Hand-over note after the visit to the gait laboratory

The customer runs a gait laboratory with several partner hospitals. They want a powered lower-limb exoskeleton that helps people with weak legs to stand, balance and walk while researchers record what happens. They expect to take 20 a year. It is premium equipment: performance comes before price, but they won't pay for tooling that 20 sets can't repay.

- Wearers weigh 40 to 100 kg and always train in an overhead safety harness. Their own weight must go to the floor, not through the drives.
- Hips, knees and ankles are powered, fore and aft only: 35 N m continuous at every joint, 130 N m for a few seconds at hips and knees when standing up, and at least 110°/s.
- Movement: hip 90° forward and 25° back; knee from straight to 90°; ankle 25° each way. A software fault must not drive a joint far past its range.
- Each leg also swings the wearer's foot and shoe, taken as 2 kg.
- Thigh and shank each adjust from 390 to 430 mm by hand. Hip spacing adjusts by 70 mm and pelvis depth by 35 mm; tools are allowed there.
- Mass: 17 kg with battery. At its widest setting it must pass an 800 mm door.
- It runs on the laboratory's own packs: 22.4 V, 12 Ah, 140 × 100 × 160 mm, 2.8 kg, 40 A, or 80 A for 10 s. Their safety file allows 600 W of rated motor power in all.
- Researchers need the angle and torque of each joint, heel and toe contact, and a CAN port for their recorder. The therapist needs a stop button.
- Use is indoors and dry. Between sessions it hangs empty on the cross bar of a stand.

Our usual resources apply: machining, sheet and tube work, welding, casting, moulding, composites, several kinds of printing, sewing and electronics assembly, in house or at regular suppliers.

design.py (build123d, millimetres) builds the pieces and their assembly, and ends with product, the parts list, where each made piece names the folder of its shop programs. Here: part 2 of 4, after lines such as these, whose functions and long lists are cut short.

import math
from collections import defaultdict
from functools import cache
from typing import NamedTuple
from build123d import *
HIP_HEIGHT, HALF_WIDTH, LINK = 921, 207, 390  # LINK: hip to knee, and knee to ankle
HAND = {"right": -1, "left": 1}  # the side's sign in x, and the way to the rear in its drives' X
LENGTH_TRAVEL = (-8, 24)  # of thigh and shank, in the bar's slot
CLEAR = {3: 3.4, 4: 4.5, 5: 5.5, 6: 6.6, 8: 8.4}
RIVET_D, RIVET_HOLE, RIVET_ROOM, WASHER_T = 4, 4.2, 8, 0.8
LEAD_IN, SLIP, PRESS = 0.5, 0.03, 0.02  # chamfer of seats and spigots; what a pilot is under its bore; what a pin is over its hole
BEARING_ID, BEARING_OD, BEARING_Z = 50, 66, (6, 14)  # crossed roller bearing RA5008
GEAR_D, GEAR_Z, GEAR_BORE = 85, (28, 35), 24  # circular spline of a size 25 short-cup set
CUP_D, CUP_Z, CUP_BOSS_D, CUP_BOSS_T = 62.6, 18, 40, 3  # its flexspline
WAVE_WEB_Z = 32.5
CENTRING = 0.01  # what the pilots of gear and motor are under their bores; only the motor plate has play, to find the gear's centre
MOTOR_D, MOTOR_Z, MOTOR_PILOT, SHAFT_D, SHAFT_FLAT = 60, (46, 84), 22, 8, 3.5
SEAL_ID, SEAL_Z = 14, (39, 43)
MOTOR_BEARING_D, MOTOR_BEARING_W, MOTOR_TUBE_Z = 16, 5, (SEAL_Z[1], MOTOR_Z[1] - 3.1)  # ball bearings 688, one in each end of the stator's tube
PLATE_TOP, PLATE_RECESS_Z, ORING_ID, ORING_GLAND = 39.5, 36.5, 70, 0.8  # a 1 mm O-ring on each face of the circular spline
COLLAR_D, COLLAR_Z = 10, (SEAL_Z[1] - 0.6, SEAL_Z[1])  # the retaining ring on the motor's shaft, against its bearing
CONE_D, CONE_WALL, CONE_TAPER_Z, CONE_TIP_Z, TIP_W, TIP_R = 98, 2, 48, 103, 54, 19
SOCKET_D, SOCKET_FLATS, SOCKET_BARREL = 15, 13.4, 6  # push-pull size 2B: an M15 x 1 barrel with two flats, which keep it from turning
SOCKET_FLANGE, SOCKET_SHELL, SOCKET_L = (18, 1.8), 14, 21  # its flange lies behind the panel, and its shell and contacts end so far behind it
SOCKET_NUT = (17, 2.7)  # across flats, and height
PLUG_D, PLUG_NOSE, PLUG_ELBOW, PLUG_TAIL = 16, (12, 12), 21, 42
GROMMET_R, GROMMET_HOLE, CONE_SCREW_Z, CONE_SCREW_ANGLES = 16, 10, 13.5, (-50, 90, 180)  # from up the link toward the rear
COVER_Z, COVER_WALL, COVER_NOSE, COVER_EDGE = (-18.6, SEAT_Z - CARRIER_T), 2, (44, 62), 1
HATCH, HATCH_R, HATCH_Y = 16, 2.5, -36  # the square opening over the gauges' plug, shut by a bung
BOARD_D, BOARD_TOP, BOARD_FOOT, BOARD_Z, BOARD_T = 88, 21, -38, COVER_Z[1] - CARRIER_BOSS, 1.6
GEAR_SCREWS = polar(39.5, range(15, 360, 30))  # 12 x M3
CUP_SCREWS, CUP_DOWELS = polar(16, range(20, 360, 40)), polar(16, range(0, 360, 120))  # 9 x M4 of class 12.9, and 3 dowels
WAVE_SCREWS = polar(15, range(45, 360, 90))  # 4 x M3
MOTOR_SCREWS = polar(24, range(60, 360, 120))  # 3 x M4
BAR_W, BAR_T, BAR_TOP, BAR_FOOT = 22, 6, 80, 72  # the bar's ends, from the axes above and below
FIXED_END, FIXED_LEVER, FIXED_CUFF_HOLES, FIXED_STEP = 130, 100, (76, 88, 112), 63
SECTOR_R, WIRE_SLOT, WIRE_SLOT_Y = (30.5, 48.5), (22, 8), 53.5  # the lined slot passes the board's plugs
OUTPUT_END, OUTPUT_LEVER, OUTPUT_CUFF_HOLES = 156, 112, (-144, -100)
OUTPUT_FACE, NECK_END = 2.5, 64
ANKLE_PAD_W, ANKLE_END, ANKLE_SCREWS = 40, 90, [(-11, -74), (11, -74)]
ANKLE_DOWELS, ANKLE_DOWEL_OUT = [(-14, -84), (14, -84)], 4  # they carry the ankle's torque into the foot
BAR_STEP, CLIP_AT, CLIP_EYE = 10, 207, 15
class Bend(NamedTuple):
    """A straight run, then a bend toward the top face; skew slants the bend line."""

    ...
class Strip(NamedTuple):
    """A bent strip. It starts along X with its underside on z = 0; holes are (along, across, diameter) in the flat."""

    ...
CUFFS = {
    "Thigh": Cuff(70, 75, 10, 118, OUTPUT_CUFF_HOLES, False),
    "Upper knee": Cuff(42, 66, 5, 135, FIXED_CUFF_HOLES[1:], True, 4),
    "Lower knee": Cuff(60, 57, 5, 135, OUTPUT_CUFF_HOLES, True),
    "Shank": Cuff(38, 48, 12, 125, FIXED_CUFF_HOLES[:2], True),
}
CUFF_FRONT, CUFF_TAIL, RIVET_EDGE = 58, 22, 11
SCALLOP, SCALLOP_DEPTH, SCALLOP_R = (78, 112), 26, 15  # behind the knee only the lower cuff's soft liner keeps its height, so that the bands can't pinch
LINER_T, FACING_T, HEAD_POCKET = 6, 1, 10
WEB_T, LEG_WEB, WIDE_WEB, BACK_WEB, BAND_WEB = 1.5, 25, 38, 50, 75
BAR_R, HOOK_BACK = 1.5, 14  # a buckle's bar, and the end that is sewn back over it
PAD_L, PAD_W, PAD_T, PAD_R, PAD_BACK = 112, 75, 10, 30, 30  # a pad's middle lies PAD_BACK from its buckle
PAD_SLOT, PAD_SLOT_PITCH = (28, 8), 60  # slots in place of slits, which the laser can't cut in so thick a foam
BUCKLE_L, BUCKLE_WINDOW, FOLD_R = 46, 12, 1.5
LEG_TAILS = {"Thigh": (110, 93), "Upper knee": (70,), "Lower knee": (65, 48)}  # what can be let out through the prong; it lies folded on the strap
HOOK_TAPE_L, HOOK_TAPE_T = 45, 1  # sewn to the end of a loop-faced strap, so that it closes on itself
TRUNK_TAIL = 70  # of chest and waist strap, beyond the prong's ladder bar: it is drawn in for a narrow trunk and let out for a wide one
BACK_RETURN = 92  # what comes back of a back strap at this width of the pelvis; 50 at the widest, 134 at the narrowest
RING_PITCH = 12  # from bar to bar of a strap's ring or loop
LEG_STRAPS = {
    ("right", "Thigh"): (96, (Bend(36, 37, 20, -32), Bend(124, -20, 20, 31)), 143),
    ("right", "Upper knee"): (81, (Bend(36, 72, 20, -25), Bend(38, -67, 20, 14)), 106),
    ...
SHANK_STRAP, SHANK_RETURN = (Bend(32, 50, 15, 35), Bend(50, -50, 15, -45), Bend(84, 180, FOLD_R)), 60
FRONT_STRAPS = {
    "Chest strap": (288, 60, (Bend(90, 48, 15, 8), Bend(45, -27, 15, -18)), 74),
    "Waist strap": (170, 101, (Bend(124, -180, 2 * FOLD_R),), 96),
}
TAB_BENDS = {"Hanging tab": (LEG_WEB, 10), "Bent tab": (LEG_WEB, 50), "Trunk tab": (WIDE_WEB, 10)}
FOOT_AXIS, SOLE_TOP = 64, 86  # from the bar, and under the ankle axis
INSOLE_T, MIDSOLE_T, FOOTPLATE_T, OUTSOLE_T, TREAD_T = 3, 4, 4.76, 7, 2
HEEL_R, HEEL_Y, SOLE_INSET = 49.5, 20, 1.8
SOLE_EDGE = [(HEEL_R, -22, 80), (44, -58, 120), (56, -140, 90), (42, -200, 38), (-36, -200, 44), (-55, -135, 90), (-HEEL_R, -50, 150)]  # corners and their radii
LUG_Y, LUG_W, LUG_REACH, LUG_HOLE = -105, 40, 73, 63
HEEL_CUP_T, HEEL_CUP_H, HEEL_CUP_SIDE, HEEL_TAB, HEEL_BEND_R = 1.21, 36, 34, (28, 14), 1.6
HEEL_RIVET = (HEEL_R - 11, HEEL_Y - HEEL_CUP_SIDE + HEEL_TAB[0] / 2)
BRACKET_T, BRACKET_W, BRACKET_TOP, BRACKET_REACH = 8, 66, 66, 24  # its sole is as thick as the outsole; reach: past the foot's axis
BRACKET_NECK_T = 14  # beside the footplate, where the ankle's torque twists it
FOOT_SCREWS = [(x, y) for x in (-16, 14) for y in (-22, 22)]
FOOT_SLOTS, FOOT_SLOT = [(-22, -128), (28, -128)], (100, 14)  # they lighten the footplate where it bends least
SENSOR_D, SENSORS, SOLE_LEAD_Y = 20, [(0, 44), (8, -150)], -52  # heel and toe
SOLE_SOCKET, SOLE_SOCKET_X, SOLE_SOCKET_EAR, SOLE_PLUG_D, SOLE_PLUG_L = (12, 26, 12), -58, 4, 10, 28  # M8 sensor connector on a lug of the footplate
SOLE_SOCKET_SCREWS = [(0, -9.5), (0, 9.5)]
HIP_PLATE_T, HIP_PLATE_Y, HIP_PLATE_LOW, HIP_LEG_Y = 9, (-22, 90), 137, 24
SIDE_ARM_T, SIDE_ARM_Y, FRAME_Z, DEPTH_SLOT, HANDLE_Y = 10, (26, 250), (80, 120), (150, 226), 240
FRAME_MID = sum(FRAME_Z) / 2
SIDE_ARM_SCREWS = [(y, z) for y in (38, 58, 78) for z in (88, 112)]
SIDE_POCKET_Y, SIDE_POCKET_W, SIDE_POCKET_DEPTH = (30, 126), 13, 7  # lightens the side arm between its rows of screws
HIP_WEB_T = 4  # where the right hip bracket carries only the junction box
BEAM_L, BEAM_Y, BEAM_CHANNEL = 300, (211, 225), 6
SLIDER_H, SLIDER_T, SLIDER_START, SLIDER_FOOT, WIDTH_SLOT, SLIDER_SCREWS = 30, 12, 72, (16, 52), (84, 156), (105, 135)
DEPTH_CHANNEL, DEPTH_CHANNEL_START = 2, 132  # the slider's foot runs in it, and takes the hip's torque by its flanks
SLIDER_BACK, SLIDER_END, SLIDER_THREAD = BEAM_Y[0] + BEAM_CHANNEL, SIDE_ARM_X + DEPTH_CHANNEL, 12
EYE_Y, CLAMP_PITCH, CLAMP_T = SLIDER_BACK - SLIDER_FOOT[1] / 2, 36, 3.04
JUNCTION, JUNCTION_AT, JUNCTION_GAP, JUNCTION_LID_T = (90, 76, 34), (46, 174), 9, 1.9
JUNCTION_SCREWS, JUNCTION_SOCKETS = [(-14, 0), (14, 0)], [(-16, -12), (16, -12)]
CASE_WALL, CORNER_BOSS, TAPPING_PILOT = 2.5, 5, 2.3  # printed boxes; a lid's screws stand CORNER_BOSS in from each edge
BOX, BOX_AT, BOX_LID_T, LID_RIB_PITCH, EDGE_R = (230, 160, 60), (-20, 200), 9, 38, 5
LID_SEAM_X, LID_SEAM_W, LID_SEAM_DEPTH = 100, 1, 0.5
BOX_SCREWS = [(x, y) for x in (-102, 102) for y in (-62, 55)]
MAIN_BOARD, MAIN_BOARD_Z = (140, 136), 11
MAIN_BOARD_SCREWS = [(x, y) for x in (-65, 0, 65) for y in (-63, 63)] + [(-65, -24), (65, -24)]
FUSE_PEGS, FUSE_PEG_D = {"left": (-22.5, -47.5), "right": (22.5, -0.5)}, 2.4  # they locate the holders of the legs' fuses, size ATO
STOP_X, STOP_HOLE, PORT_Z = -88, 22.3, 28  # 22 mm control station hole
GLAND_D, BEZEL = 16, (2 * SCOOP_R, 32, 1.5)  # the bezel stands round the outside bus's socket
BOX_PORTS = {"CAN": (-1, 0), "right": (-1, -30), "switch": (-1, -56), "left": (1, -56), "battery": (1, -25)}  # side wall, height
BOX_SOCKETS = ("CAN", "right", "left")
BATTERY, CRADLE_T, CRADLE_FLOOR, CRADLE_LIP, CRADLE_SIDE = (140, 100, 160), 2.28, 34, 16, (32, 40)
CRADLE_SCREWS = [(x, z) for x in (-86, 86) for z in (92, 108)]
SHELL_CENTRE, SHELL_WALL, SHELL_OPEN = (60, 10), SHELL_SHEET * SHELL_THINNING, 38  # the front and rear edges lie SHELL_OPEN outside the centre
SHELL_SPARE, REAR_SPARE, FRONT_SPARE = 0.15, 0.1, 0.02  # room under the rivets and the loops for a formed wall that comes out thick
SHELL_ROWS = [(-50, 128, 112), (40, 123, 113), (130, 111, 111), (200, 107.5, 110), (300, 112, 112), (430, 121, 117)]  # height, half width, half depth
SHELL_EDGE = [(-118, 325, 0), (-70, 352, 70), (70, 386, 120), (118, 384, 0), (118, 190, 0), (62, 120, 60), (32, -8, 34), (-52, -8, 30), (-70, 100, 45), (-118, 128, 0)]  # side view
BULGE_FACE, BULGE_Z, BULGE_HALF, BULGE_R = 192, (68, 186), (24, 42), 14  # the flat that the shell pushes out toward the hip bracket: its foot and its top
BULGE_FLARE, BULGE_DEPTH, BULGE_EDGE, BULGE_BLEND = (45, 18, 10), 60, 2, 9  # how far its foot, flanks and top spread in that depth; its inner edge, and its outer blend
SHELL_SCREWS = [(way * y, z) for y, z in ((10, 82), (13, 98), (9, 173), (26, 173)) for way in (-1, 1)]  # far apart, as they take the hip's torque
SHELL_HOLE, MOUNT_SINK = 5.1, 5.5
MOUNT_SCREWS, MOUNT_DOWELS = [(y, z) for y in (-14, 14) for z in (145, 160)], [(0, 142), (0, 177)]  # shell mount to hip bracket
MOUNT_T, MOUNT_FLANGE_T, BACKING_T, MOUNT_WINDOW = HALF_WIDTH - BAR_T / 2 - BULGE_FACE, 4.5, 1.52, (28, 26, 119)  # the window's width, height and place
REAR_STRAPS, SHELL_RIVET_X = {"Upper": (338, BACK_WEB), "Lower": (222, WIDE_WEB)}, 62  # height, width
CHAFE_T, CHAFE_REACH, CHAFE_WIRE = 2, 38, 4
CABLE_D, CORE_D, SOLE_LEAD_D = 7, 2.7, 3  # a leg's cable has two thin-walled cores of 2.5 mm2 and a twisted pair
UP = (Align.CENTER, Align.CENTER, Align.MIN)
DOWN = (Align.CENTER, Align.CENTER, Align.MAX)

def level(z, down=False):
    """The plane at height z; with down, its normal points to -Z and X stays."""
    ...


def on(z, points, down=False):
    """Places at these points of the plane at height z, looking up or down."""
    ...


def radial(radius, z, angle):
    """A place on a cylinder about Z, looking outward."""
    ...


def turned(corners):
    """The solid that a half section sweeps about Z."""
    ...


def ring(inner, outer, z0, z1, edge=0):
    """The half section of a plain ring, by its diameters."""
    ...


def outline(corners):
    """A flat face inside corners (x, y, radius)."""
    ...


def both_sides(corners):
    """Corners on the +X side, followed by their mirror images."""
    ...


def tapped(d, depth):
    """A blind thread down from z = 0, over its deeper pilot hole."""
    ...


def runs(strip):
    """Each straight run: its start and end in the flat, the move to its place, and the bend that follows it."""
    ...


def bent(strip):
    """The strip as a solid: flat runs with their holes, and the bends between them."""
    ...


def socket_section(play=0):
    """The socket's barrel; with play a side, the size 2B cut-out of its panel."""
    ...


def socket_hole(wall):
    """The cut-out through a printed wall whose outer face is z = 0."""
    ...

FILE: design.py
def make_extension_bar():
    """Hangs from the axis above: a slot for the fine setting at its top, holes for coarse steps at its foot."""
    with BuildPart() as part:
        with BuildSketch(level(-BAR_T / 2)):
            with Locations((0, -(BAR_TOP + LINK - BAR_FOOT) / 2)):
                RectangleRounded(BAR_W, LINK - BAR_FOOT - BAR_TOP, 4)
            with Locations((0, -OUTPUT_LEVER + sum(LENGTH_TRAVEL) / 2)):
                SlotCenterToCenter(LENGTH_TRAVEL[1] - LENGTH_TRAVEL[0] - (CLEAR[6] - 6), CLEAR[6], rotation=90, mode=Mode.SUBTRACT)
        extrude(amount=BAR_T)
        with Locations([(0, FIXED_LEVER - LINK - k * BAR_STEP) for k in range(3)]):
            Hole(6.2 / 2)
        with Locations((0, -CLIP_AT)):
            Hole(3 / 2)
    return part.part


# ================================================================ cuffs and straps
def cuff_strip(name, inset, thickness):
    """A layer of a cuff, inset from the band's outer face, with its holes still to come."""
    cuff = CUFFS[name]
    if inset and not cuff.lined:
        return Strip(cuff.height, thickness, (), CUFF_FRONT + cuff.behind, corner=5)
    return Strip(cuff.height, thickness, (Bend(CUFF_FRONT + cuff.behind, cuff.wrap, cuff.radius - inset - thickness),), CUFF_TAIL, corner=5)


def scallop_depth(name, side):
    """Of the band's upper edge, which is its +Y edge on the right leg."""
    return -HAND[side] * SCALLOP_DEPTH * (name == "Lower knee")


def band_name(name, side):
    return f"{side.title()} {name.lower()} band" if scallop_depth(name, side) else f"{name} band"


def cuff_holes(name, strip, screw_d, rivet_d, sides):
    low, high = CUFFS[name].screws
    screws = [(CUFF_FRONT, way * (high - low) / 2, screw_d) for way in (-1, 1)]
    rear = sorted({(runs(strip)[-1][1] - RIVET_EDGE, -scallop_depth(name, side) / 2, rivet_d) for side in sides})
    return strip._replace(holes=(*screws, (RIVET_EDGE, 0, rivet_d), *rear * len(strip.bends)))


def webbing(width, bends, tail, rivet=True):
    return Strip(width, WEB_T, tuple(bends), tail, ((RIVET_EDGE, 0, RIVET_HOLE),) * rivet)


def hook(run, way=1):
    """The end of a strap, turned back round a buckle's bar."""
    return Bend(run, 180 * way, BAR_R)


def leg_strap(name, hanging, padded):
    """It runs through the prong's ladder bar, and its tail is folded back."""
    *folds, end = LEG_TAILS[name]
    return webbing(LEG_WEB, [*hanging, hook(padded), *(Bend(run, -180, FOLD_R) for run in folds)], end)


STRIPS = {name: webbing(width, [Bend(24, angle, 5), hook(HOOK_BACK)], HOOK_BACK - 2) for name, (width, angle) in TAB_BENDS.items()}
for cuff_name, (*_, band_t) in CUFFS.items():
    for leg in HAND:
        band_strip, cut_back = cuff_holes(cuff_name, cuff_strip(cuff_name, 0, band_t), CLEAR[4], RIVET_HOLE, [leg]), scallop_depth(cuff_name, leg)
        STRIPS[band_name(cuff_name, leg)] = band_strip._replace(scallop=(*SCALLOP, cut_back) if cut_back else ())
    STRIPS[f"{cuff_name} liner"] = cuff_holes(cuff_name, cuff_strip(cuff_name, band_t, LINER_T), HEAD_POCKET - 1, HEAD_POCKET, HAND)
    STRIPS[f"{cuff_name} facing"] = cuff_strip(cuff_name, band_t + LINER_T, FACING_T)
for (leg, cuff_name), (_, hanging, padded) in LEG_STRAPS.items():
    STRIPS[f"{leg.title()} {cuff_name.lower()} strap"] = leg_strap(cuff_name, hanging, padded)
# The shank, foot, chest, waist and back straps are loop-faced: each goes through a loop or ring, and its hook tape closes on it.
STRIPS["Shank strap"] = webbing(LEG_WEB, SHANK_STRAP, SHANK_RETURN)
STRIPS["Foot strap"] = webbing(WIDE_WEB, [Bend(24, 85, 6), Bend(32, -235, 28), Bend(46, -30, 40)], 112)
STRIPS["Instep strap"] = webbing(WIDE_WEB, [Bend(22, -70, 3), hook(HOOK_BACK)], HOOK_BACK - 2)  # it holds the ring at the footplate's edge
for strap_name, (_, _, hanging, free_end) in FRONT_STRAPS.items():
    STRIPS[strap_name] = webbing(WIDE_WEB, [hook(TRUNK_TAIL, -1), *hanging], free_end, rivet=False)


def make_strip(name):
    """Any of the bands, liners, facings and straps in STRIPS."""
    return bent(STRIPS[name])


def make_strap_pad():
    with BuildPart() as part:
        with BuildSketch():
            RectangleRounded(PAD_L, PAD_W, PAD_R)
            with GridLocations(PAD_SLOT_PITCH, 0, 2, 1):
                SlotOverall(*PAD_SLOT, rotation=90, mode=Mode.SUBTRACT)
        extrude(amount=PAD_T)
    return part.part


# ================================================================ foot
def sole_outline(inset=0):
    with BuildSketch() as sketch:
        add(outline([(HEEL_R, HEEL_Y, 0), *SOLE_EDGE, (-HEEL_R, HEEL_Y, 0)]))
        with Locations((0, HEEL_Y)):
            Circle(HEEL_R)
        if inset:
            offset(amount=-inset, mode=Mode.REPLACE)
    return sketch.sketch


HEEL_RIVETS = [(way * HEEL_RIVET[0], HEEL_RIVET[1]) for way in (-1, 1)]
LUG_HOLES = [(way * LUG_HOLE, LUG_Y) for way in (-1, 1)]
SOLE_SOCKET_HOLES = [(SOLE_SOCKET_X + x, SOLE_LEAD_Y + y) for x, y in SOLE_SOCKET_SCREWS]


def footplate_blank():
    with BuildPart() as part:
        with BuildSketch():
            add(sole_outline())
            with Locations((0, LUG_Y)):
                RectangleRounded(2 * LUG_REACH, LUG_W, 8)
            with Locations((SOLE_SOCKET_X + SOLE_SOCKET[0] / 2, SOLE_LEAD_Y)):
                RectangleRounded(2 * SOLE_SOCKET[0], SOLE_SOCKET[1] + 4, 3)
            for points, d in ((FOOT_SCREWS, CLEAR[5]), (HEEL_RIVETS + LUG_HOLES, RIVET_HOLE)):
                with Locations(points):
                    Circle(d / 2, mode=Mode.SUBTRACT)
            with Locations(FOOT_SLOTS):
                SlotOverall(*FOOT_SLOT, rotation=90, mode=Mode.SUBTRACT)
        extrude(amount=FOOTPLATE_T)
    return part.part


def make_footplate():
    with BuildPart() as part:
        add(footplate_blank())
        with Locations(SOLE_SOCKET_HOLES):
            Hole(3 / 2)
    return part.part


def make_outsole():
    with BuildPart() as part:
        with BuildSketch():
            add(sole_outline())
            with Locations((BRACKET_REACH + 1 - HEEL_R, 0)):  # room for the ankle bracket
                RectangleRounded(2 * HEEL_R, BRACKET_W + 2, 6, mode=Mode.SUBTRACT)
            with Locations(HEEL_RIVETS[1]):
                Circle(RIVET_ROOM / 2, mode=Mode.SUBTRACT)
        extrude(amount=OUTSOLE_T)
    return part.part


def make_tread():
    with BuildPart() as part:
        extrude(sole_outline(), TREAD_T)
    return part.part


def make_midsole():
    """Foam with room for the sensors, their leads, the screw heads and the heel cup's tabs"""
    heel, toe = SENSORS
    with BuildPart() as part:
        with BuildSketch():
            add(sole_outline(SOLE_INSET))
            for points, d in ((SENSORS, SENSOR_D + 1), (FOOT_SCREWS, 11)):
                with Locations(points):
                    Circle(d / 2, mode=Mode.SUBTRACT)
            with Locations([(math.copysign(HEEL_R, x), y) for x, y in HEEL_RIVETS]):
                RectangleRounded(2 * HEEL_TAB[1] + 8, HEEL_TAB[0] + 2, 2, mode=Mode.SUBTRACT)
            junction = (0, SOLE_LEAD_Y)
            for end in (heel, toe, (-HEEL_R - 5, SOLE_LEAD_Y)):
                SlotCenterPoint(tuple((Vector(junction) + Vector(end)) / 2), end, 4, mode=Mode.SUBTRACT)
        extrude(amount=MIDSOLE_T)
    return part.part


def make_insole():
    with BuildPart() as part:
        extrude(sole_outline(SOLE_INSET), INSOLE_T)
    return part.part


def corner_bend(radius, thickness, width):
    """A quarter bend about Y: it leaves the underside z = 0 at x = 0 toward +X, and turns up."""
    section = Face(Wire.make_polygon([(0, -width / 2, 0), (0, width / 2, 0), (0, width / 2, thickness), (0, -width / 2, thickness)]))
    return Solid.revolve(section, 90, Axis((0, 0, thickness + radius), (0, -1, 0)))


HEEL_WALL_Z = HEEL_BEND_R + HEEL_CUP_T
HEEL_WALL = Strip(HEEL_CUP_H, HEEL_CUP_T, (Bend(HEEL_CUP_SIDE, 180, HEEL_R - HEEL_CUP_T),), HEEL_CUP_SIDE)
HEEL_WALL_PLANE = Plane((-HEEL_R, HEEL_Y - HEEL_CUP_SIDE, HEEL_WALL_Z + HEEL_CUP_H / 2), (0, 1, 0), (1, 0, 0))


def make_heel_cup():
    """A rolled wall that stands on two tabs."""
    width, length = HEEL_TAB
    with BuildPart() as part:
        add(HEEL_WALL_PLANE * bent(HEEL_WALL))
        for (x, y), turn in zip(HEEL_RIVETS, (180, 0)):
            root = Pos(math.copysign(HEEL_R - HEEL_WALL_Z, x), y) * Rot(0, 0, turn)
            add(root * corner_bend(HEEL_BEND_R, HEEL_CUP_T, width))
            with Locations(root * Pos(-length / 2, 0)):
                Box(length, width, HEEL_CUP_T, align=UP)
        with Locations(HEEL_RIVETS):
            Hole(RIVET_HOLE / 2)
    return part.part


# The bracket's frame: X outward from the foot's axis, its underside on z = 0
PLATE_TOP_DROP = SOLE_TOP + INSOLE_T + MIDSOLE_T
BRACKET_DROP = PLATE_TOP_DROP + FOOTPLATE_T + OUTSOLE_T
BRACKET_FACE, BRACKET_H = FOOT_AXIS + OUTPUT_FACE + BRACKET_T, BRACKET_DROP - BRACKET_TOP


def bracket_blank():
    """The sole under the footplate, and a thick neck that narrows to the upright on the ankle arm."""
    half = [(-BRACKET_REACH, BRACKET_W / 2, 6), (HEEL_R + 3, BRACKET_W / 2, 3), (FOOT_AXIS - 3, ANKLE_PAD_W / 2, 9), (BRACKET_FACE, ANKLE_PAD_W / 2, 0)]
    with BuildPart() as part:
        extrude(outline(half + [(x, -y, radius) for x, y, radius in reversed(half)]), BRACKET_NECK_T)
        with Locations((0, 0, OUTSOLE_T)):
            Box(2 * (HEEL_R + 1), 2 * BRACKET_W, BRACKET_NECK_T, align=UP, mode=Mode.SUBTRACT)
        with Locations((BRACKET_FACE - BRACKET_T / 2, 0)):
            Box(BRACKET_T, ANKLE_PAD_W, BRACKET_H, align=UP)
        with Locations([(-x, y) for x, y in FOOT_SCREWS]):
            Hole(5 / 2)
        with Locations(HEEL_RIVET):
            Hole(RIVET_ROOM / 2)
    return part.part


def make_ankle_bracket():
    with BuildPart() as part:
        add(bracket_blank())
        for points, d in ((ANKLE_SCREWS, CLEAR[6]), (ANKLE_DOWELS, 5.02)):
            with Locations([Plane((BRACKET_FACE, x, BRACKET_DROP + y), (0, 1, 0), (1, 0, 0)).location for x, y in points]):
                Hole(d / 2, BRACKET_T)
    return part.part


# ================================================================ pelvis
JUNCTION_MOUNTS = [(JUNCTION_AT[0] + x, JUNCTION_AT[1] + y) for x, y in JUNCTION_SCREWS]


def hip_bracket(top, rear_top, mounts):
    """In the left hip drive's frame. Its tongue lies in the fixed arm's channel; it carries the shell and the side arm."""
    (front, rear), half = HIP_PLATE_Y, BAR_W / 2
    corners = [(-half, BAR_FOOT, 4), (half, BAR_FOOT, 4), (half, HIP_PLATE_LOW, 5), (HIP_LEG_Y, HIP_PLATE_LOW, 5), (HIP_LEG_Y, FRAME_Z[0], 5), (rear, FRAME_Z[0], 10),
               (rear, rear_top, 10), (-front, top, 10 * (rear_top < top)), (front, top, 5), (front, HIP_PLATE_LOW, 4), (-half, HIP_PLATE_LOW, 5)]
    with BuildPart() as part:
        extrude(Pos(0, 0, -BAR_T / 2) * outline(corners), HIP_PLATE_T)
        with Locations((0, (BAR_FOOT + HIP_PLATE_LOW) / 2 - 8, BAR_T / 2)):
            Box(BAR_W + 6, HIP_PLATE_LOW - BAR_FOOT, HIP_PLATE_T, align=UP, mode=Mode.SUBTRACT)
        if mounts:
            with BuildSketch(level(-BAR_T / 2)):
                low, shoulder = FRAME_Z[1] + 12, BULGE_Z[1] - 2
                add(outline([(rear - 25, low, 10), (rear + 5, low, 0), (rear + 5, top + 5, 0), (front - 5, top + 5, 0), (front - 5, shoulder, 0), (HIP_LEG_Y, shoulder, 5), (HIP_LEG_Y, low + 38, 10)]))
            extrude(amount=HIP_PLATE_T - HIP_WEB_T, mode=Mode.SUBTRACT)
        for points, d in (([(0, FIXED_LEVER)], 6.2), (SIDE_ARM_SCREWS, 6), (MOUNT_SCREWS, 5), (MOUNT_DOWELS, 5 - PRESS), (mounts, 4)):
            for point in points:
                with Locations(point):
                    Hole(d / 2)
    return part.part


def make_left_hip_bracket():
    return hip_bracket(BULGE_Z[1] - 2, FRAME_Z[1] + 5, [])


def make_right_hip_bracket():
    """Taller than the left one, as it carries the junction box too."""
    top = JUNCTION_AT[1] + JUNCTION[1] / 2
    return mirror(hip_bracket(top, top, JUNCTION_MOUNTS), Plane.YZ)


def make_side_arm():
    """X runs to the rear. The slot sets the pelvis's depth; the last hole takes a handlebar, which isn't fitted."""
    with BuildPart() as part:
        with BuildSketch():
            with Locations((sum(SIDE_ARM_Y) / 2, 0)):
                RectangleRounded(SIDE_ARM_Y[1] - SIDE_ARM_Y[0], FRAME_Z[1] - FRAME_Z[0], 4)
            with Locations((sum(DEPTH_SLOT) / 2, 0)):
                SlotCenterToCenter(DEPTH_SLOT[1] - DEPTH_SLOT[0], CLEAR[8], mode=Mode.SUBTRACT)
        extrude(amount=SIDE_ARM_T)
        with BuildSketch():
            with Locations((DEPTH_CHANNEL_START, 0)):
                RectangleRounded(SIDE_ARM_Y[1], SLIDER_H + 0.1, 7, align=(Align.MIN, Align.CENTER))
        extrude(amount=DEPTH_CHANNEL, mode=Mode.SUBTRACT)
        with BuildSketch():
            with Locations((sum(SIDE_POCKET_Y) / 2, 0)):
                RectangleRounded(SIDE_POCKET_Y[1] - SIDE_POCKET_Y[0], SIDE_POCKET_W, 5)
        extrude(amount=SIDE_POCKET_DEPTH, mode=Mode.SUBTRACT)
        with Locations([(y, z - FRAME_MID) for y, z in SIDE_ARM_SCREWS]):
            Hole(CLEAR[6] / 2)
        with Locations((HANDLE_Y, 0)):
            Hole(8 / 2)
    return part.part


CLAMP_HOLES = [(-CLAMP_PITCH / 2, 6), (0, 8), (CLAMP_PITCH / 2, 6)]  # place along the slot, thread


def make_clamp_plate():
    with BuildPart() as part:
        with BuildSketch():
            RectangleRounded(CLAMP_PITCH + 20, FRAME_Z[1] - FRAME_Z[0], 3)
            for x, d in CLAMP_HOLES:
                with Locations((x, 0)):
                    Circle(CLEAR[d] / 2, mode=Mode.SUBTRACT)
        extrude(amount=CLAMP_T)
    return part.part


def slider_blank():
    """Lies on its back: X runs outward and Z forward. Its slot sets the pelvis's width."""
    foot_t, foot_l = SLIDER_FOOT
    with BuildPart() as part:
        with BuildSketch():
            with Locations(((SLIDER_START + SLIDER_END) / 2, 0)):
                Rectangle(SLIDER_END - SLIDER_START, SLIDER_H)
            with Locations((sum(WIDTH_SLOT) / 2, 0)):
                SlotCenterToCenter(WIDTH_SLOT[1] - WIDTH_SLOT[0], CLEAR[6], mode=Mode.SUBTRACT)
        extrude(amount=SLIDER_T)
        with Locations((SLIDER_END - foot_t / 2, 0)):
            Box(foot_t, SLIDER_H, foot_l, align=UP)
    return part.part


def make_width_slider():
    foot_t, foot_l = SLIDER_FOOT
    with BuildPart() as part:
        add(slider_blank())
        for along, d in CLAMP_HOLES:
            with Locations(radial(SLIDER_END, foot_l / 2 + along, 0)):
                add(tapped(d, SLIDER_THREAD) if along < 0 else turned(ring(0, d, -foot_t, 0)), mode=Mode.SUBTRACT)
    return part.part


def make_pelvis_beam():
    """Lies on its back, with the sliders' channel on top."""
    thickness = BEAM_Y[1] - BEAM_Y[0]
    with BuildPart() as part:
        Box(BEAM_L, FRAME_Z[1] - FRAME_Z[0], thickness, align=UP)
        with Locations((0, 0, thickness)):
            Box(BEAM_L, SLIDER_H + 0.1, BEAM_CHANNEL, align=DOWN, mode=Mode.SUBTRACT)
        with Locations([(way * x, 0) for x in SLIDER_SCREWS for way in (-1, 1)]):
            Hole(6 / 2)
        with Locations([(x, z - FRAME_MID) for x, z in CRADLE_SCREWS]):
            Hole(5 / 2)
    return part.part


def lid_screws(size):
    return [(x * (size[0] / 2 - CORNER_BOSS - 1), y * (size[1] / 2 - CORNER_BOSS - 1)) for x in (-1, 1) for y in (-1, 1)]


def case(size, height, skin):
    """An open box inside skin, with a pillar for a lid screw in each corner."""
    with BuildPart() as part:
        add(skin)
        with BuildSketch(level(CASE_WALL)):
            Rectangle(size[0] - 2 * CASE_WALL, size[1] - 2 * CASE_WALL)
            with Locations([(x + math.copysign(CORNER_BOSS, x), y + math.copysign(CORNER_BOSS, y)) for x, y in lid_screws(size)]):
                RectangleRounded(2 * CORNER_BOSS + 8, 2 * CORNER_BOSS + 8, 4, mode=Mode.SUBTRACT)
        with BuildPart(mode=Mode.PRIVATE) as room:
            extrude(part.pending_faces[0], height)
            fillet(room.edges().filter_by(Axis.X).group_by(Axis.Z)[0].filter_by(lambda e: e.length > size[0] / 2), CASE_WALL)
        part.pending_faces.clear()
        add(room.part, mode=Mode.SUBTRACT)
        with Locations(on(height, lid_screws(size))):
            Hole(TAPPING_PILOT / 2, 12)
    return part.part


JUNCTION_TOP = Location(Plane((0, JUNCTION[1] / 2, JUNCTION[2] / 2), (1, 0, 0), (0, 1, 0)))  # a screw shuts the test hole in its top

def make_junction_box():
    with BuildPart() as skin:
        with BuildSketch():
            RectangleRounded(*JUNCTION[:2], 3)
        extrude(amount=JUNCTION[2])
    with BuildPart() as part:
        add(case(JUNCTION, JUNCTION[2], skin.part))
        with Locations(JUNCTION_SCREWS):
            Cylinder(8, JUNCTION_GAP, align=DOWN)
            Hole(CLEAR[4] / 2, JUNCTION_GAP)
        with Locations(JUNCTION_TOP):
            Cylinder(3.5, 10, align=DOWN)
            Hole(TAPPING_PILOT / 2, 10)
    return part.part


def make_junction_lid():
    with BuildPart() as part:
        with BuildSketch():
            RectangleRounded(*JUNCTION[:2], 3)
            with Locations(lid_screws(JUNCTION)):
                Circle(3.2 / 2, mode=Mode.SUBTRACT)
            with Locations(JUNCTION_SOCKETS):
                add(socket_section(0.1), mode=Mode.SUBTRACT)
        extrude(amount=JUNCTION_LID_T)
    return part.part


def box_skin(z0, z1):
    """A slice of the controller's outer form; its back lies on z = 0."""
    with BuildPart() as part:
        Box(*BOX, align=UP)
        fillet(part.edges().filter_by(Axis.X), EDGE_R)
        chamfer([e for face in part.faces().filter_by(Axis.X) for e in face.edges()], 1)
        with Locations((0, 0, z0)):
            Box(2 * BOX[0], 2 * BOX[1], z1 - z0, align=UP, mode=Mode.INTERSECT)
    return part.part


def box_port(name):
    """A place on a side wall of the controller, looking outward."""
    side, height = BOX_PORTS[name]
    return Location(Plane((side * BOX[0] / 2, height, PORT_Z), (0, 0, -1), (side, 0, 0)))


STOP_PLACE = Location(Plane((STOP_X, BOX[1] / 2, PORT_Z), (1, 0, 0), (0, 1, 0)))
INSERT_D, INSERT_L = 5, 6


def make_controller_box():
    height = BOX[2] - BOX_LID_T
    with BuildPart() as part:
        add(case(BOX, height, box_skin(0, height)))
        with Locations(BOX_SCREWS):
            Cylinder(5.5, INSERT_L + 4, align=UP)
            Hole(INSERT_D / 2, INSERT_L + 2)
        with Locations(MAIN_BOARD_SCREWS):
            Cylinder(3.5, MAIN_BOARD_Z, align=UP)
        with Locations(on(MAIN_BOARD_Z, MAIN_BOARD_SCREWS)):
            Hole(TAPPING_PILOT / 2, MAIN_BOARD_Z - 2)
        for name, d in (("switch", SWITCH_D), ("battery", GLAND_D)):
            with Locations(box_port(name)):
                Hole(d / 2 + 0.15, CASE_WALL + 0.5)
        with Locations([box_port(name) for name in BOX_SOCKETS]):
            add(socket_hole(CASE_WALL), mode=Mode.SUBTRACT)
        with Locations(box_port("CAN")):
            add(turned(ring(*BEZEL[:2], -1, BEZEL[2], LEAD_IN)))
        with Locations(STOP_PLACE):
            Hole(STOP_HOLE / 2, CASE_WALL + 0.5)
    return part.part


def make_controller_lid():
    seam = BOX[2] - BOX_LID_T
    with BuildPart() as part:
        add(box_skin(seam, BOX[2]))
        with BuildSketch(level(seam)):
            Rectangle(BOX[0] - 4 * CASE_WALL, BOX[1] - 4 * CASE_WALL)
            with Locations(lid_screws(BOX)):
                Circle(CORNER_BOSS + 1, mode=Mode.SUBTRACT)
            with GridLocations(LID_RIB_PITCH, 0, 5, 1):  # ribs
                Rectangle(CASE_WALL, BOX[1], mode=Mode.SUBTRACT)
            with GridLocations(0, LID_RIB_PITCH, 1, 3):
                Rectangle(BOX[0], CASE_WALL, mode=Mode.SUBTRACT)
        extrude(amount=BOX_LID_T - CASE_WALL, mode=Mode.SUBTRACT)
        with BuildSketch(*(Plane((way * LID_SEAM_X, 0, BOX[2] / 2), (0, 1, 0), (1, 0, 0)) for way in (-1, 1))):
            Rectangle(2 * BOX[1], 2 * BOX[2])
            RectangleRounded(BOX[1] - 2 * LID_SEAM_DEPTH, BOX[2] - 2 * LID_SEAM_DEPTH, EDGE_R - LID_SEAM_DEPTH, mode=Mode.SUBTRACT)
        extrude(amount=LID_SEAM_W / 2, both=True, mode=Mode.SUBTRACT)
        with Locations(on(BOX[2], lid_screws(BOX))):
            CounterBoreHole(1.65, 3.1, BOX_LID_T - 3)
    return part.part


def make_main_board():
    with BuildPart() as part:
        with BuildSketch():
            RectangleRounded(*MAIN_BOARD, 3)
            with Locations(MAIN_BOARD_SCREWS):
                Circle(1.6, mode=Mode.SUBTRACT)
            with Locations(*FUSE_PEGS.values()):
                Circle(FUSE_PEG_D / 2, mode=Mode.SUBTRACT)
        extrude(amount=BOARD_T)
    return part.part


# The cradle's frame: X to the robot's right, Y up from the hip axis, Z to the rear from the beam
CRADLE_R = EDGE_R - CRADLE_T
CRADLE_HALF = BATTERY[0] / 2 + 0.5 - CRADLE_R  # where the side flanges begin to bend
SHELF = Strip(2 * CRADLE_HALF - 8, CRADLE_T, (Bend(1, 90, CRADLE_R), Bend(BATTERY[1] - 2 * CRADLE_R, 90, CRADLE_R)), CRADLE_LIP, ((62, -28, 42), (62, 28, 42)))
SHELF_ROOT, CRADLE_SIDE_Y = CRADLE_FLOOR + EDGE_R + 1, FRAME_Z[0] - 6 - CRADLE_SIDE[0] / 2
CRADLE_BOX_SCREWS = [(-BOX_AT[0] - x, BOX_AT[1] + y) for x, y in BOX_SCREWS]


def cradle_back():
    left, right, top = -BOX_AT[0] - BOX[0] / 2, -BOX_AT[0] + BOX[0] / 2, BOX_AT[1] + BOX[1] / 2 - 12
    with BuildSketch() as sketch:
        add(outline([(-CRADLE_HALF, SHELF_ROOT, 0), (CRADLE_HALF, SHELF_ROOT, 0), (CRADLE_HALF, FRAME_Z[0], 2), (-left, FRAME_Z[0], 6), (right, FRAME_Z[1], 6),
                     (right, top, 6), (left, top, 6), (left, FRAME_Z[0], 6), (-CRADLE_HALF, FRAME_Z[0], 2)]))
        with Locations((-BOX_AT[0], BOX_AT[1] - 15)):
            RectangleRounded(BOX[0] - 56, 126, 15, mode=Mode.SUBTRACT)
        for points, d in ((CRADLE_SCREWS, CLEAR[5]), (CRADLE_BOX_SCREWS, CLEAR[4])):
            with Locations(points):
                Circle(d / 2, mode=Mode.SUBTRACT)
    return sketch.sketch


def make_battery_cradle():
    height, depth = CRADLE_SIDE
    with BuildPart() as part:
        extrude(cradle_back(), CRADLE_T)
        add(Pos(0, SHELF_ROOT) * Rot(0, 0, -90) * bent(SHELF))
        for turn in (0, 180):
            root = Pos(0, CRADLE_SIDE_Y) * Rot(0, 0, turn) * Pos(CRADLE_HALF, 0)
            add(root * corner_bend(CRADLE_R, CRADLE_T, height))
            with Locations(root * Pos(CRADLE_R + CRADLE_T / 2, 0, EDGE_R)):
                Box(CRADLE_T, height, depth, align=UP)
    return part.part


# The band runs round these edges of radius EDGE_R, as (y, z): it holds the battery in its cradle
BATTERY_FRONT, BATTERY_FOOT = BEAM_Y[1] + CRADLE_T, CRADLE_FLOOR + CRADLE_T
BAND_EDGES = [
    (BATTERY_FRONT + BATTERY[1] - CRADLE_R, CRADLE_FLOOR + EDGE_R), (BEAM_Y[1] + EDGE_R, CRADLE_FLOOR + EDGE_R),
    (BEAM_Y[1] - BOX[2] + EDGE_R, BOX_AT[1] - BOX[1] / 2 + EDGE_R), (BEAM_Y[1] - BOX[2] + EDGE_R, BOX_AT[1] + BOX[1] / 2 - EDGE_R),
    (BEAM_Y[1] - EDGE_R, BOX_AT[1] + BOX[1] / 2 - EDGE_R), (BATTERY_FRONT + BATTERY[1] - EDGE_R, BATTERY_FOOT + BATTERY[2] - EDGE_R),
]
BAND_DOWN = (Vector(BAND_EDGES[0]) - Vector(BAND_EDGES[-1])).normalized()
BAND_START = Vector(BAND_EDGES[0]) - BAND_DOWN * 70  # a hook-and-loop tab closes the band there


def battery_band():
    path = [BAND_START, *(Vector(edge) for edge in BAND_EDGES), BAND_START]
    legs = [b - a for a, b in zip(path, path[1:])]
    return webbing(BAND_WEB, [Bend(a.length, a.get_angle(b), EDGE_R) for a, b in zip(legs, legs[1:])], legs[-1].length - 2, rivet=False)


STRIPS["Battery band"] = battery_band()
STRIPS["Band tab"] = Strip(BAND_WEB, WEB_T, (), 80, corner=5)


# ---------------------------------------------------------------- trunk shells
@cache
def shell_skin(inset=0):
    """The trunk's form, lofted through its rows; the left shell is its +X side."""
    with BuildPart() as part:
        for z, half_width, half_depth in SHELL_ROWS:
            with BuildSketch(level(z)):
                add(Face(Wire([Edge.make_ellipse(half_width - inset, half_depth - inset, start_angle=-180, end_angle=180)])))
        loft()
    return part.part


def shell_side_view():
    return Plane.YZ * outline(SHELL_EDGE)


def on_shell(axis, inset=0):
    """Where the axis leaves the trunk's form, and the outward normal there."""
    point, normal = max(shell_skin(inset).find_intersection_points(axis), key=lambda hit: hit[0].dot(axis.direction))
    return point, normal if normal.dot(axis.direction) > 0 else -normal


def shell_rivet(way, z):
    """Looks outward, with X toward the shell's nearer edge. way: -1 at the front, 1 at the rear."""
    point, normal = on_shell(Axis((SHELL_RIVET_X, 0, z), (0, way, 0)))
    return Location(Plane(point, normal * normal.X - Vector(1, 0, 0), normal))


def handed(place, hand):
    """A place on the left shell, or its twin on the right one."""
    plane = Plane(place)
    return Plane(*((hand * v.X, v.Y, v.Z) for v in (plane.origin, plane.x_dir, plane.z_dir))).location


def shell_rivets():
    return [shell_rivet(-1, z) for z, *_ in FRONT_STRAPS.values()] + [shell_rivet(1, z) for z, _ in REAR_STRAPS.values()]


def bulge_outline(inset, spread=0):
    """The bulge's flat, in the left hip drive's frame; spread is the share of its flare."""
    (low, top), (narrow, wide), (foot, flank, ledge) = BULGE_Z, BULGE_HALF, (flare * spread - inset * math.hypot(1, flare / BULGE_DEPTH) for flare in BULGE_FLARE)
    taper = (wide - narrow) / (top - low)
    return outline(both_sides([(narrow + flank - foot * taper, low - foot, BULGE_R - inset), (wide + flank + ledge * taper, top + ledge, BULGE_R - inset)]))


@cache
def shell_form(inset=0):
    """The trunk's form with the bulge blended into it."""
    face = BULGE_FACE - SHELL_CENTRE[0]
    with BuildPart() as bulge:
        for depth in (inset, BULGE_DEPTH):
            with BuildSketch(Plane.YZ.offset(face - depth)):
                with Locations((-SHELL_CENTRE[1], 0)):
                    add(bulge_outline(inset, depth / BULGE_DEPTH))
        loft(ruled=True)
        fillet(bulge.faces().sort_by(Axis.X)[-1].edges(), BULGE_EDGE + SHELL_WALL - inset)
    with BuildPart() as part:
        add(shell_skin(inset))
        add(bulge.part)
        fillet(part.edges(Select.NEW), BULGE_BLEND + inset)
    return part.part


def shell_screws():
    """The places of the holes in the bulge's flat, looking outward."""
    return [Location(Plane((BULGE_FACE - SHELL_CENTRE[0], y - SHELL_CENTRE[1], z), (0, 0, 1), (1, 0, 0))) for y, z in SHELL_SCREWS]


@cache
def make_left_shell():
    with BuildPart() as part:
        add(shell_form())
        add(shell_form(SHELL_WALL), mode=Mode.SUBTRACT)
        extrude(Pos(SHELL_OPEN, 0, 0) * shell_side_view(), 150, dir=(1, 0, 0), mode=Mode.INTERSECT)
        for places, d in ((shell_rivets(), RIVET_HOLE), (shell_screws(), SHELL_HOLE)):
            with Locations(places):
                Hole(d / 2, 2 * SHELL_WALL)
    return part.part


def make_right_shell():
    return mirror(make_left_shell(), Plane.YZ)


def mount_sketch(inset, hole):
    with BuildSketch() as sketch:
        add(bulge_outline(inset, inset / BULGE_DEPTH / 2))
        with Locations((0, MOUNT_WINDOW[2])):
            RectangleRounded(*MOUNT_WINDOW[:2], 7, mode=Mode.SUBTRACT)
        with Locations(SHELL_SCREWS):
            Circle(hole / 2, mode=Mode.SUBTRACT)
    return sketch.sketch


def make_shell_mount():
    """Its thick end is dowelled and screwed to the hip bracket; its flange reaches down behind the fixed arm"""
    with BuildPart() as part:
        extrude(mount_sketch(3, 5), MOUNT_T)
        with BuildSketch(level(MOUNT_FLANGE_T)):
            Rectangle(4 * BULGE_HALF[1], 4 * BULGE_Z[1])
            with Locations((0, HIP_PLATE_LOW)):
                RectangleRounded(2 * -HIP_PLATE_Y[0] - 2, BULGE_Z[1], 4, align=(Align.CENTER, Align.MIN), mode=Mode.SUBTRACT)
        extrude(amount=MOUNT_T, mode=Mode.SUBTRACT)
        with Locations(on(0, MOUNT_SCREWS, down=True)):
            CounterBoreHole(CLEAR[5] / 2, 9.5 / 2, MOUNT_SINK)
        with Locations(MOUNT_DOWELS):
            Hole(5.02 / 2)
    return part.part


def make_shell_backing():
    """Lies in the bulge, and clamps the shell's flat against the mount"""
    with BuildPart() as part:
        extrude(mount_sketch(SHELL_WALL + BULGE_EDGE + 0.5, CLEAR[5]), BACKING_T)
    return part.part


def chafe_bar(z):
    """The middle of the bar of the left shell's rear loop at this height, in the pelvis; Y runs along the bar."""
    return Plane(Pos(*SHELL_CENTRE) * shell_rivet(1, z) * Pos(CHAFE_REACH, 0, REAR_SPARE + CHAFE_T / 2))


def back_strap(name):
    """One end is sewn round its loop. The other comes back through the second loop, and leans in until its hook tape lies on the strap."""
    z, width = REAR_STRAPS[name]
    lean = round(math.degrees((CHAFE_WIRE - HOOK_TAPE_T) / BACK_RETURN), 1)
    return webbing(width, [Bend(HOOK_BACK, 180, CHAFE_WIRE / 2), Bend(2 * chafe_bar(z).origin.X, 180 + lean, CHAFE_WIRE / 2)], BACK_RETURN, rivet=False)


for strap_name in REAR_STRAPS:
    STRIPS[f"{strap_name} back strap"] = back_strap(strap_name)


# ================================================================ bought pieces
def make_bearing_outer():
    return turned(ring(58.2, BEARING_OD, *BEARING_Z, 0.4))


def make_bearing_inner():
    return turned(ring(BEARING_ID, 58, *BEARING_Z, 0.4))


def drilled(section, *patterns):
    with BuildPart() as part:
        add(turned(section))
        for points, d in patterns:
            with Locations(points):
                Hole(d / 2)
    return part.part


def make_circular_spline():
    return drilled(ring(CUP_D + 0.3, GEAR_D - CENTRING, *GEAR_Z, 0.3), (GEAR_SCREWS, CLEAR[3]))


def make_flexspline():
    floor, rim = CUP_Z + CUP_BOSS_T, CUP_D / 2
    section = [(GEAR_BORE / 2, CUP_Z, 0.4), (CUP_BOSS_D / 2, CUP_Z), (CUP_BOSS_D / 2, floor - 0.7), (rim, floor - 0.7, 0.6), (rim, GEAR_Z[1]),
               (rim - 0.7, GEAR_Z[1]), (rim - 0.7, floor, 0.3), (GEAR_BORE / 2, floor)]
    return drilled(section, (CUP_SCREWS, CLEAR[4]), (CUP_DOWELS, 3.01))


def make_wave_generator():
    rim, low = CUP_D / 2 - 0.8, GEAR_Z[0] + 0.7
    return drilled([(GEAR_BORE / 2, WAVE_WEB_Z), (20, WAVE_WEB_Z), (20, low), (rim, low, 0.4), (rim, GEAR_Z[1], 0.4), (GEAR_BORE / 2, GEAR_Z[1], 0.4)], (WAVE_SCREWS, CLEAR[3]))


MOTOR_FLANGE_Z, MOTOR_TAB = MOTOR_Z[0] + 5, (0, MOTOR_D / 2 + 5, MOTOR_Z[0] + 5)


def make_motor_stator():
    """Flange, Hall board, bearing tube and twelve wound teeth"""
    seat, pilot, (low, top) = MOTOR_BEARING_D / 2, (MOTOR_PILOT - CENTRING) / 2, MOTOR_TUBE_Z
    with BuildPart() as part:
        add(turned([(seat, low), (pilot, low, 0.3), (pilot, MOTOR_Z[0]), (MOTOR_D / 2, MOTOR_Z[0]), (MOTOR_D / 2, MOTOR_FLANGE_Z), (13, MOTOR_FLANGE_Z), (13, top), (seat, top),
                    (seat, top - MOTOR_BEARING_W), (seat - 1, top - MOTOR_BEARING_W), (seat - 1, low + MOTOR_BEARING_W), (seat, low + MOTOR_BEARING_W)]))
        with Locations((0, MOTOR_D / 2, MOTOR_FLANGE_Z)):
            Box(16, 10, BOARD_T, align=DOWN)
        with Locations((0, 0, MOTOR_Z[0] + 21)):
            with PolarLocations(18.5, 12):
                Box(13, 6, 20)
        with Locations(on(MOTOR_Z[0], MOTOR_SCREWS)):
            Hole(4 / 2, MOTOR_FLANGE_Z - MOTOR_Z[0])
    return part.part


def make_motor_bearing():
    return turned(ring(SHAFT_D + 0.02, MOTOR_BEARING_D, 0, MOTOR_BEARING_W, 0.2))


def make_motor_rotor():
    """Magnet bell and shaft with its flat"""
    end, rim = MOTOR_Z[1], MOTOR_D / 2
    with BuildPart() as part:
        add(turned([(0, GEAR_Z[0]), (SHAFT_D / 2, GEAR_Z[0], 0.4), (SHAFT_D / 2, end - 3), (rim - 4.2, end - 3), (rim - 4.2, MOTOR_FLANGE_Z + 3),
                    (rim, MOTOR_FLANGE_Z + 3), (rim, end, 2), (0, end)]))
        add(turned(ring(0, COLLAR_D, *COLLAR_Z)))
        with Locations((SHAFT_FLAT + 1, 0, GEAR_Z[0])):
            Box(2, SHAFT_D, 9, align=UP, mode=Mode.SUBTRACT)
    return part.part


def make_shaft_seal():
    low, top = SEAL_Z
    return turned([(SEAL_ID / 2, low), (SEAL_ID / 2 + 1, low), (SEAL_ID / 2 + 1, top - 1.2), (MOTOR_PILOT / 2 - 1, top - 1.2), (MOTOR_PILOT / 2 - 1, low),
                   (MOTOR_PILOT / 2, low), (MOTOR_PILOT / 2, top), (SEAL_ID / 2 + 0.6, top), (SEAL_ID / 2, low + 2)])


def make_o_ring():
    with BuildPart() as part:
        Torus(ORING_ID / 2 + 0.5, 0.5)
    return part.part


def make_gauge():
    with BuildPart() as part:
        Box(4.5, 8, 0.3, align=UP)
    return part.part


def make_round(d, length, edge=0, bore=0):
    """Dowels, magnets, washers and the like; they stand on z = 0."""
    return turned(ring(bore, d, 0, length, edge))


def make_screw(standard, d, length):
    """Its head bears on z = 0; a countersunk one is flush with it."""
    r, tip = d / 2, [(0, -length), (d / 2, -length, 0.12 * d)]
    head, key = {
        "ISO4762": lambda: ([(r, 0), ({3: 2.75, 4: 3.5, 5: 4.25, 6: 5}[d], 0), ({3: 2.75, 4: 3.5, 5: 4.25, 6: 5}[d], d, 0.1 * d), (0, d)], {3: 2.5, 4: 3, 5: 4, 6: 5}[d]),
        "ISO7380": lambda: ([(r, 0), (min(0.95 * d, 5.25), 0), (min(0.95 * d, 5.25), 0.1 * d), (0.72 * d, 0.38 * d), (0.4 * d, 0.55 * d), (0, 0.55 * d)], {3: 2, 4: 2.5, 5: 3, 6: 4}[d]),
        "ISO10642": lambda: ([(r, -0.62 * d), (1.12 * d, 0), (0, 0)], 2.5),
        "ISO4026": lambda: ([(r, 0), (0, 0)], 2),
        "TAPPING": lambda: ([(r, 0), (0.95 * d, 0), (0.95 * d, 0.48 * d), (0.62 * d, 0.83 * d), (0, 0.83 * d)], 0.7 * d),
    }[standard]()
    with BuildPart() as part:
        add(turned(tip + head))
        with BuildSketch(level(head[-1][1])):
            RegularPolygon(key / 2, 6, major_radius=False)
        extrude(amount=-0.4 * d, mode=Mode.SUBTRACT)
    return part.part


def make_rivet(grip):
    head = [(3.5, 0), (2.9, 1.4), (1.5, 2.2), (0, 2.4)]
    return turned([(r, -grip - z) for r, z in reversed(head)] + [(RIVET_D / 2, -grip), (RIVET_D / 2, 0)] + head)


def make_insert():
    return turned(ring(4, INSERT_D, -INSERT_L, 0))


LEVER_STUD, KNOB_STUD, LEVER_WASHER_T = 14, 12, 1.6


def make_clamp_lever():
    """Adjustable hand lever with an M6 stud; its handle points to +Y."""
    with BuildPart() as part:
        add(turned([(0, -LEVER_STUD), (3, -LEVER_STUD, 0.6), (3, 0), (5.5, 0), (5.5, 6), (6.8, 7), (7.2, 22, 1.5), (3.5, 22), (3.5, 24.5, 0.6), (0, 24.5)]))
        for y, z, width, height in ((2, 16, 12, 10), (16, 24, 9.5, 7), (30, 29, 8.5, 5), (44, 31, 8, 4.5)):
            with BuildSketch(Plane((0, y, z), (1, 0, 0), (0, -1, 0))):
                RectangleRounded(width, height, 2)
        loft()
    return part.part


def make_clamp_knob():
    with BuildPart() as part:
        add(turned([(0, -KNOB_STUD), (3, -KNOB_STUD, 0.6), (3, 0), (6, 0), (6, 12), (11, 14), (11, 23, 2), (0, 23)]))
        with PolarLocations(13, 6):
            Cylinder(3.5, 24, align=UP, mode=Mode.SUBTRACT)
    return part.part


def make_cable_clip():
    """Its screw stands at the origin, and the cable runs along Y through its eye."""
    with BuildPart() as part:
        with Locations((0, 4, 0)):
            Box(12, 18, 3, align=UP)
        with Locations((0, 9, 0)):
            Box(12, 8, CLIP_EYE + 3, align=UP)
        fillet(part.edges().filter_by(Axis.Y).group_by(Axis.Z)[-1], 4)
        with Locations(Plane((0, 9, CLIP_EYE - BAR_T / 2), (1, 0, 0), (0, 1, 0)).location):
            Hole(CABLE_D / 2 + 0.5)
        Hole(CLEAR[3] / 2, 3)
    return part.part


def make_socket():
    """Keyed push-pull socket with its contacts. It goes in from behind the panel, whose inner face is z = 0."""
    (d, depth), (flange_d, flange_t), r = PLUG_NOSE, SOCKET_FLANGE, SOCKET_D / 2
    with BuildPart() as part:
        add(turned([(0, -SOCKET_L), (5, -SOCKET_L), (5, -SOCKET_SHELL), (r, -SOCKET_SHELL, 0.5), (r, -flange_t), (flange_d / 2, -flange_t, 0.4), (flange_d / 2, 0), (0, 0)]))
        extrude(socket_section(), SOCKET_BARREL)
        with Locations((0, 0, SOCKET_BARREL)):
            Hole(d / 2, depth)
    return part.part


def make_socket_nut():
    flats, height = SOCKET_NUT
    with BuildPart() as part:
        with BuildSketch():
            RegularPolygon(flats / 2, 6, major_radius=False)
            Circle(SOCKET_D / 2, mode=Mode.SUBTRACT)
        extrude(amount=height)
    return part.part


def make_elbow_plug():
    """The socket's mouth is z = 0; the cable leaves along +Y. The elbow is set to its angle before its collet is tightened."""
    d, depth = PLUG_NOSE
    r = PLUG_D / 2
    grips = [point for z in (2.5, 6, 9.5) for point in ((r, z), (r - 0.6, z + 0.7), (r, z + 1.4))]
    with BuildPart() as part:
        add(turned([(0, 0.5 - depth), (d / 2, 0.5 - depth, 0.5), (d / 2, 0), (r, 0), *grips, (r, PLUG_ELBOW + r + 0.5, 1), (0, PLUG_ELBOW + r + 0.5)]))
        with Locations(Plane((0, 0, PLUG_ELBOW), (1, 0, 0), (0, 1, 0)).location):
            add(turned([(0, 0), (r - 0.3, 0), (r - 0.3, 28, 0.8), (CABLE_D / 2 + 1.5, 28), (CABLE_D / 2 + 0.5, PLUG_TAIL), (0, PLUG_TAIL)]))
    return part.part


SOLE_PORT, SOLE_THREAD = Location(Plane((SOLE_SOCKET[0] / 2, 0, SOLE_SOCKET[2] / 2), (0, 1, 0), (1, 0, 0))), 7


def make_sole_socket():
    """Stands on z = 0, with its mouth toward +X"""
    length, width, height = SOLE_SOCKET
    with BuildPart() as part:
        Box(length, width, SOLE_SOCKET_EAR, align=UP)
        Box(length, height, height, align=UP)
        with Locations(SOLE_SOCKET_SCREWS):
            Hole(CLEAR[3] / 2)
        with Locations(SOLE_PORT):
            Hole(8 / 2, SOLE_THREAD + 1.5)
    return part.part


def make_sole_plug():
    r = SOLE_PLUG_D / 2
    return turned([(0, -SOLE_THREAD), (4, -SOLE_THREAD, 0.5), (4, 0), (r, 0), (r, SOLE_PLUG_L - 10), (SOLE_LEAD_D / 2 + 1, SOLE_PLUG_L), (0, SOLE_PLUG_L)])


def make_grommet(cable):
    """Rubber strain relief that grips its cable; the panel's face is z = 0."""
    r, bore = GROMMET_HOLE / 2, cable / 2
    return turned([(bore, -CONE_WALL - 2), (r, -CONE_WALL - 2), (r + 0.7, -CONE_WALL), (r, -CONE_WALL), (r, 0), (r + 1.2, 0), (r + 0.8, 1.5), (bore + 0.7, 7), (bore, 7)])


def make_bung():
    """Square rubber blanking plug; the cover's outer face is z = 0."""
    with BuildPart() as part:
        for z, height, lip in ((0, 0.8, 1), (-COVER_WALL, COVER_WALL, 0), (-COVER_WALL - 0.8, 0.8, 0.5)):
            with BuildSketch(level(z)):
                RectangleRounded(HATCH + 2 * lip, HATCH + 2 * lip, HATCH_R + lip)
            extrude(amount=height)
        chamfer(part.faces().sort_by(Axis.Z)[0].edges(), 0.6)
    return part.part


def make_slot_liner():
    with BuildPart() as part:
        with BuildSketch():
            SlotOverall(*WIRE_SLOT)
            SlotOverall(WIRE_SLOT[0] - 1.6, WIRE_SLOT[1] - 1.6, mode=Mode.SUBTRACT)
        extrude(amount=BAR_T / 2, both=True)
    return part.part


def buckle_frame(length, web):
    """The end of a buckle that takes the strap; its bar lies along Y through the origin."""
    with BuildPart() as part:
        with BuildSketch(level(-WEB_T - BAR_R)):
            with Locations((length / 2 - 3, 0)):
                RectangleRounded(length, web + 8, 2.5)
            Rectangle(10, web + 1.5, mode=Mode.SUBTRACT)
        extrude(amount=2 * (WEB_T + BAR_R))
        Cylinder(BAR_R, web + 4, rotation=(90, 0, 0))
    return part.part


BUCKLE_PAIR = BUCKLE_L + 8  # from bar to bar, when shut


def make_buckle_socket(web):
    with BuildPart() as part:
        add(buckle_frame(BUCKLE_L, web))
        with Locations((BUCKLE_L / 2 + 5, 0)):
            Box(BUCKLE_L - 10, web + 3, 3.8, mode=Mode.SUBTRACT)
        with Locations([(20, way * (web / 2 + 7)) for way in (-1, 1)]):
            Cylinder(10, 8, mode=Mode.SUBTRACT)
        if web == LEG_WEB:
            with BuildSketch():
                with Locations((BUCKLE_L / 2 + 5, 0)):
                    RectangleRounded(BUCKLE_WINDOW, BUCKLE_WINDOW, 3)
            extrude(amount=BUCKLE_L, both=True, mode=Mode.SUBTRACT)
    return part.part


def make_buckle_prong(web):
    with BuildPart() as part:
        add(buckle_frame(BUCKLE_PAIR - BUCKLE_L + 6, web))
        with BuildSketch(level(-1.7)):
            with Locations((22, 0)):
                Rectangle(28, 5)
            for way in (-1, 1):
                add(outline([(x, way * (web / 2 + y), 0) for x, y in ((9, -1.5), (9, 1.2), (28, 1.2), (28, 2.2), (41, -0.5), (41, -2.5), (28, -1.5))]))
        extrude(amount=3.4)
        if web == LEG_WEB:  # its pull cord and toggle
            with Locations(Pos(8, 0, 2) * Rot(0, 70, 0)):
                add(turned([(0, 0), (0.8, 0), (0.8, 20), (2, 22), (2, 34, 0.8), (0, 34)]))
    return part.part


def make_strap_ring():
    """One bar lies along Y through the origin."""
    with BuildPart() as part:
        add(buckle_frame(RING_PITCH + 6, WIDE_WEB))
        with Locations((RING_PITCH / 2 + BAR_R, 0)):
            Box(RING_PITCH / 2, WIDE_WEB + 1.5, 8, mode=Mode.SUBTRACT)
    return part.part


def make_tape(width):
    return bent(Strip(width, HOOK_TAPE_T, (), HOOK_TAPE_L))


def make_chafe(width):
    """A strap loop on a riveted tab; the rivet stands at the origin."""
    half, r = width / 2 + 1 + CHAFE_WIRE / 2, CHAFE_WIRE / 2
    with BuildPart() as part:
        extrude(outline([(-8, -6, 4), (CHAFE_REACH - 13, -half + 3, 0), (CHAFE_REACH - 13, half - 3, 0), (-8, 6, 4)]), CHAFE_T)
        with Locations([(x, 0, CHAFE_T / 2) for x in (CHAFE_REACH - RING_PITCH, CHAFE_REACH)]):
            Cylinder(r, 2 * half, rotation=(90, 0, 0))
        with Locations([(CHAFE_REACH - RING_PITCH / 2, way * half, CHAFE_T / 2) for way in (-1, 1)]):
            Box(RING_PITCH + CHAFE_WIRE + 0.4, CHAFE_WIRE - 1, CHAFE_WIRE + 0.4)
        Hole(RIVET_HOLE / 2)
    return part.part


EYE_SHANK = 25


def make_eye_bolt():
    with BuildPart() as part:
        add(turned([(0, -EYE_SHANK), (4, -EYE_SHANK, 0.8), (4, 0), (10, 0), (10, 3), (6, 7), (0, 7)]))
        with Locations((0, 0, 18)):
            Torus(14, 4, rotation=(0, 90, 0))
    return part.part


def make_stop_button():
    """Red mushroom head on its barrel; the panel's face is z = 0."""
    return turned([(0, -16), (11, -16), (11, 0), (14, 0), (14, 5, 1), (11, 5), (11, 18), (15, 22), (15, 30, 2.5), (0, 31)])


CONTACT_BLOCK = (28, 30, 38)


def make_contact_block():
    with BuildPart() as part:
        with Locations((0, 0, -CASE_WALL)):
            Box(*CONTACT_BLOCK, align=DOWN)
            Hole(11, 14)
    return part.part


SWITCH_D, SWITCH_BUSH, SWITCH_BODY = 6, 8, 10


def make_toggle_switch():
    """Its body bears on the inside of the panel, which is z = 0."""
    r = SWITCH_D / 2
    with BuildPart() as part:
        add(turned([(0, 0), (r, 0), (r, SWITCH_BUSH, 0.4), (1.3, SWITCH_BUSH), (1.6, SWITCH_BUSH + 10, 0.8), (0, SWITCH_BUSH + 10)]))
        Box(13, 8, SWITCH_BODY, align=DOWN)
    return part.part


def make_cable_gland():
    return turned([(4.5, -8), (GLAND_D / 2, -8), (GLAND_D / 2, 0), (10.6, 0), (10.6, 3.5), (7.6, 3.5), (7.6, 5.5), (10.6, 5.5), (10.6, 19), (7.6, 25), (4.5, 25)])


BATTERY_PORT, BATTERY_PLUG, BATTERY_POLES = (52, 0), (22, 11, 28), (-5.5, 5.5)  # XT90


def make_battery():
    with BuildPart() as part:
        Box(*BATTERY, align=UP)
        fillet(part.edges(), EDGE_R)
        with Locations((*BATTERY_PORT, BATTERY[2])):
            Box(BATTERY_PLUG[0], BATTERY_PLUG[1] - PRESS, 8, align=DOWN, mode=Mode.SUBTRACT)
    return part.part
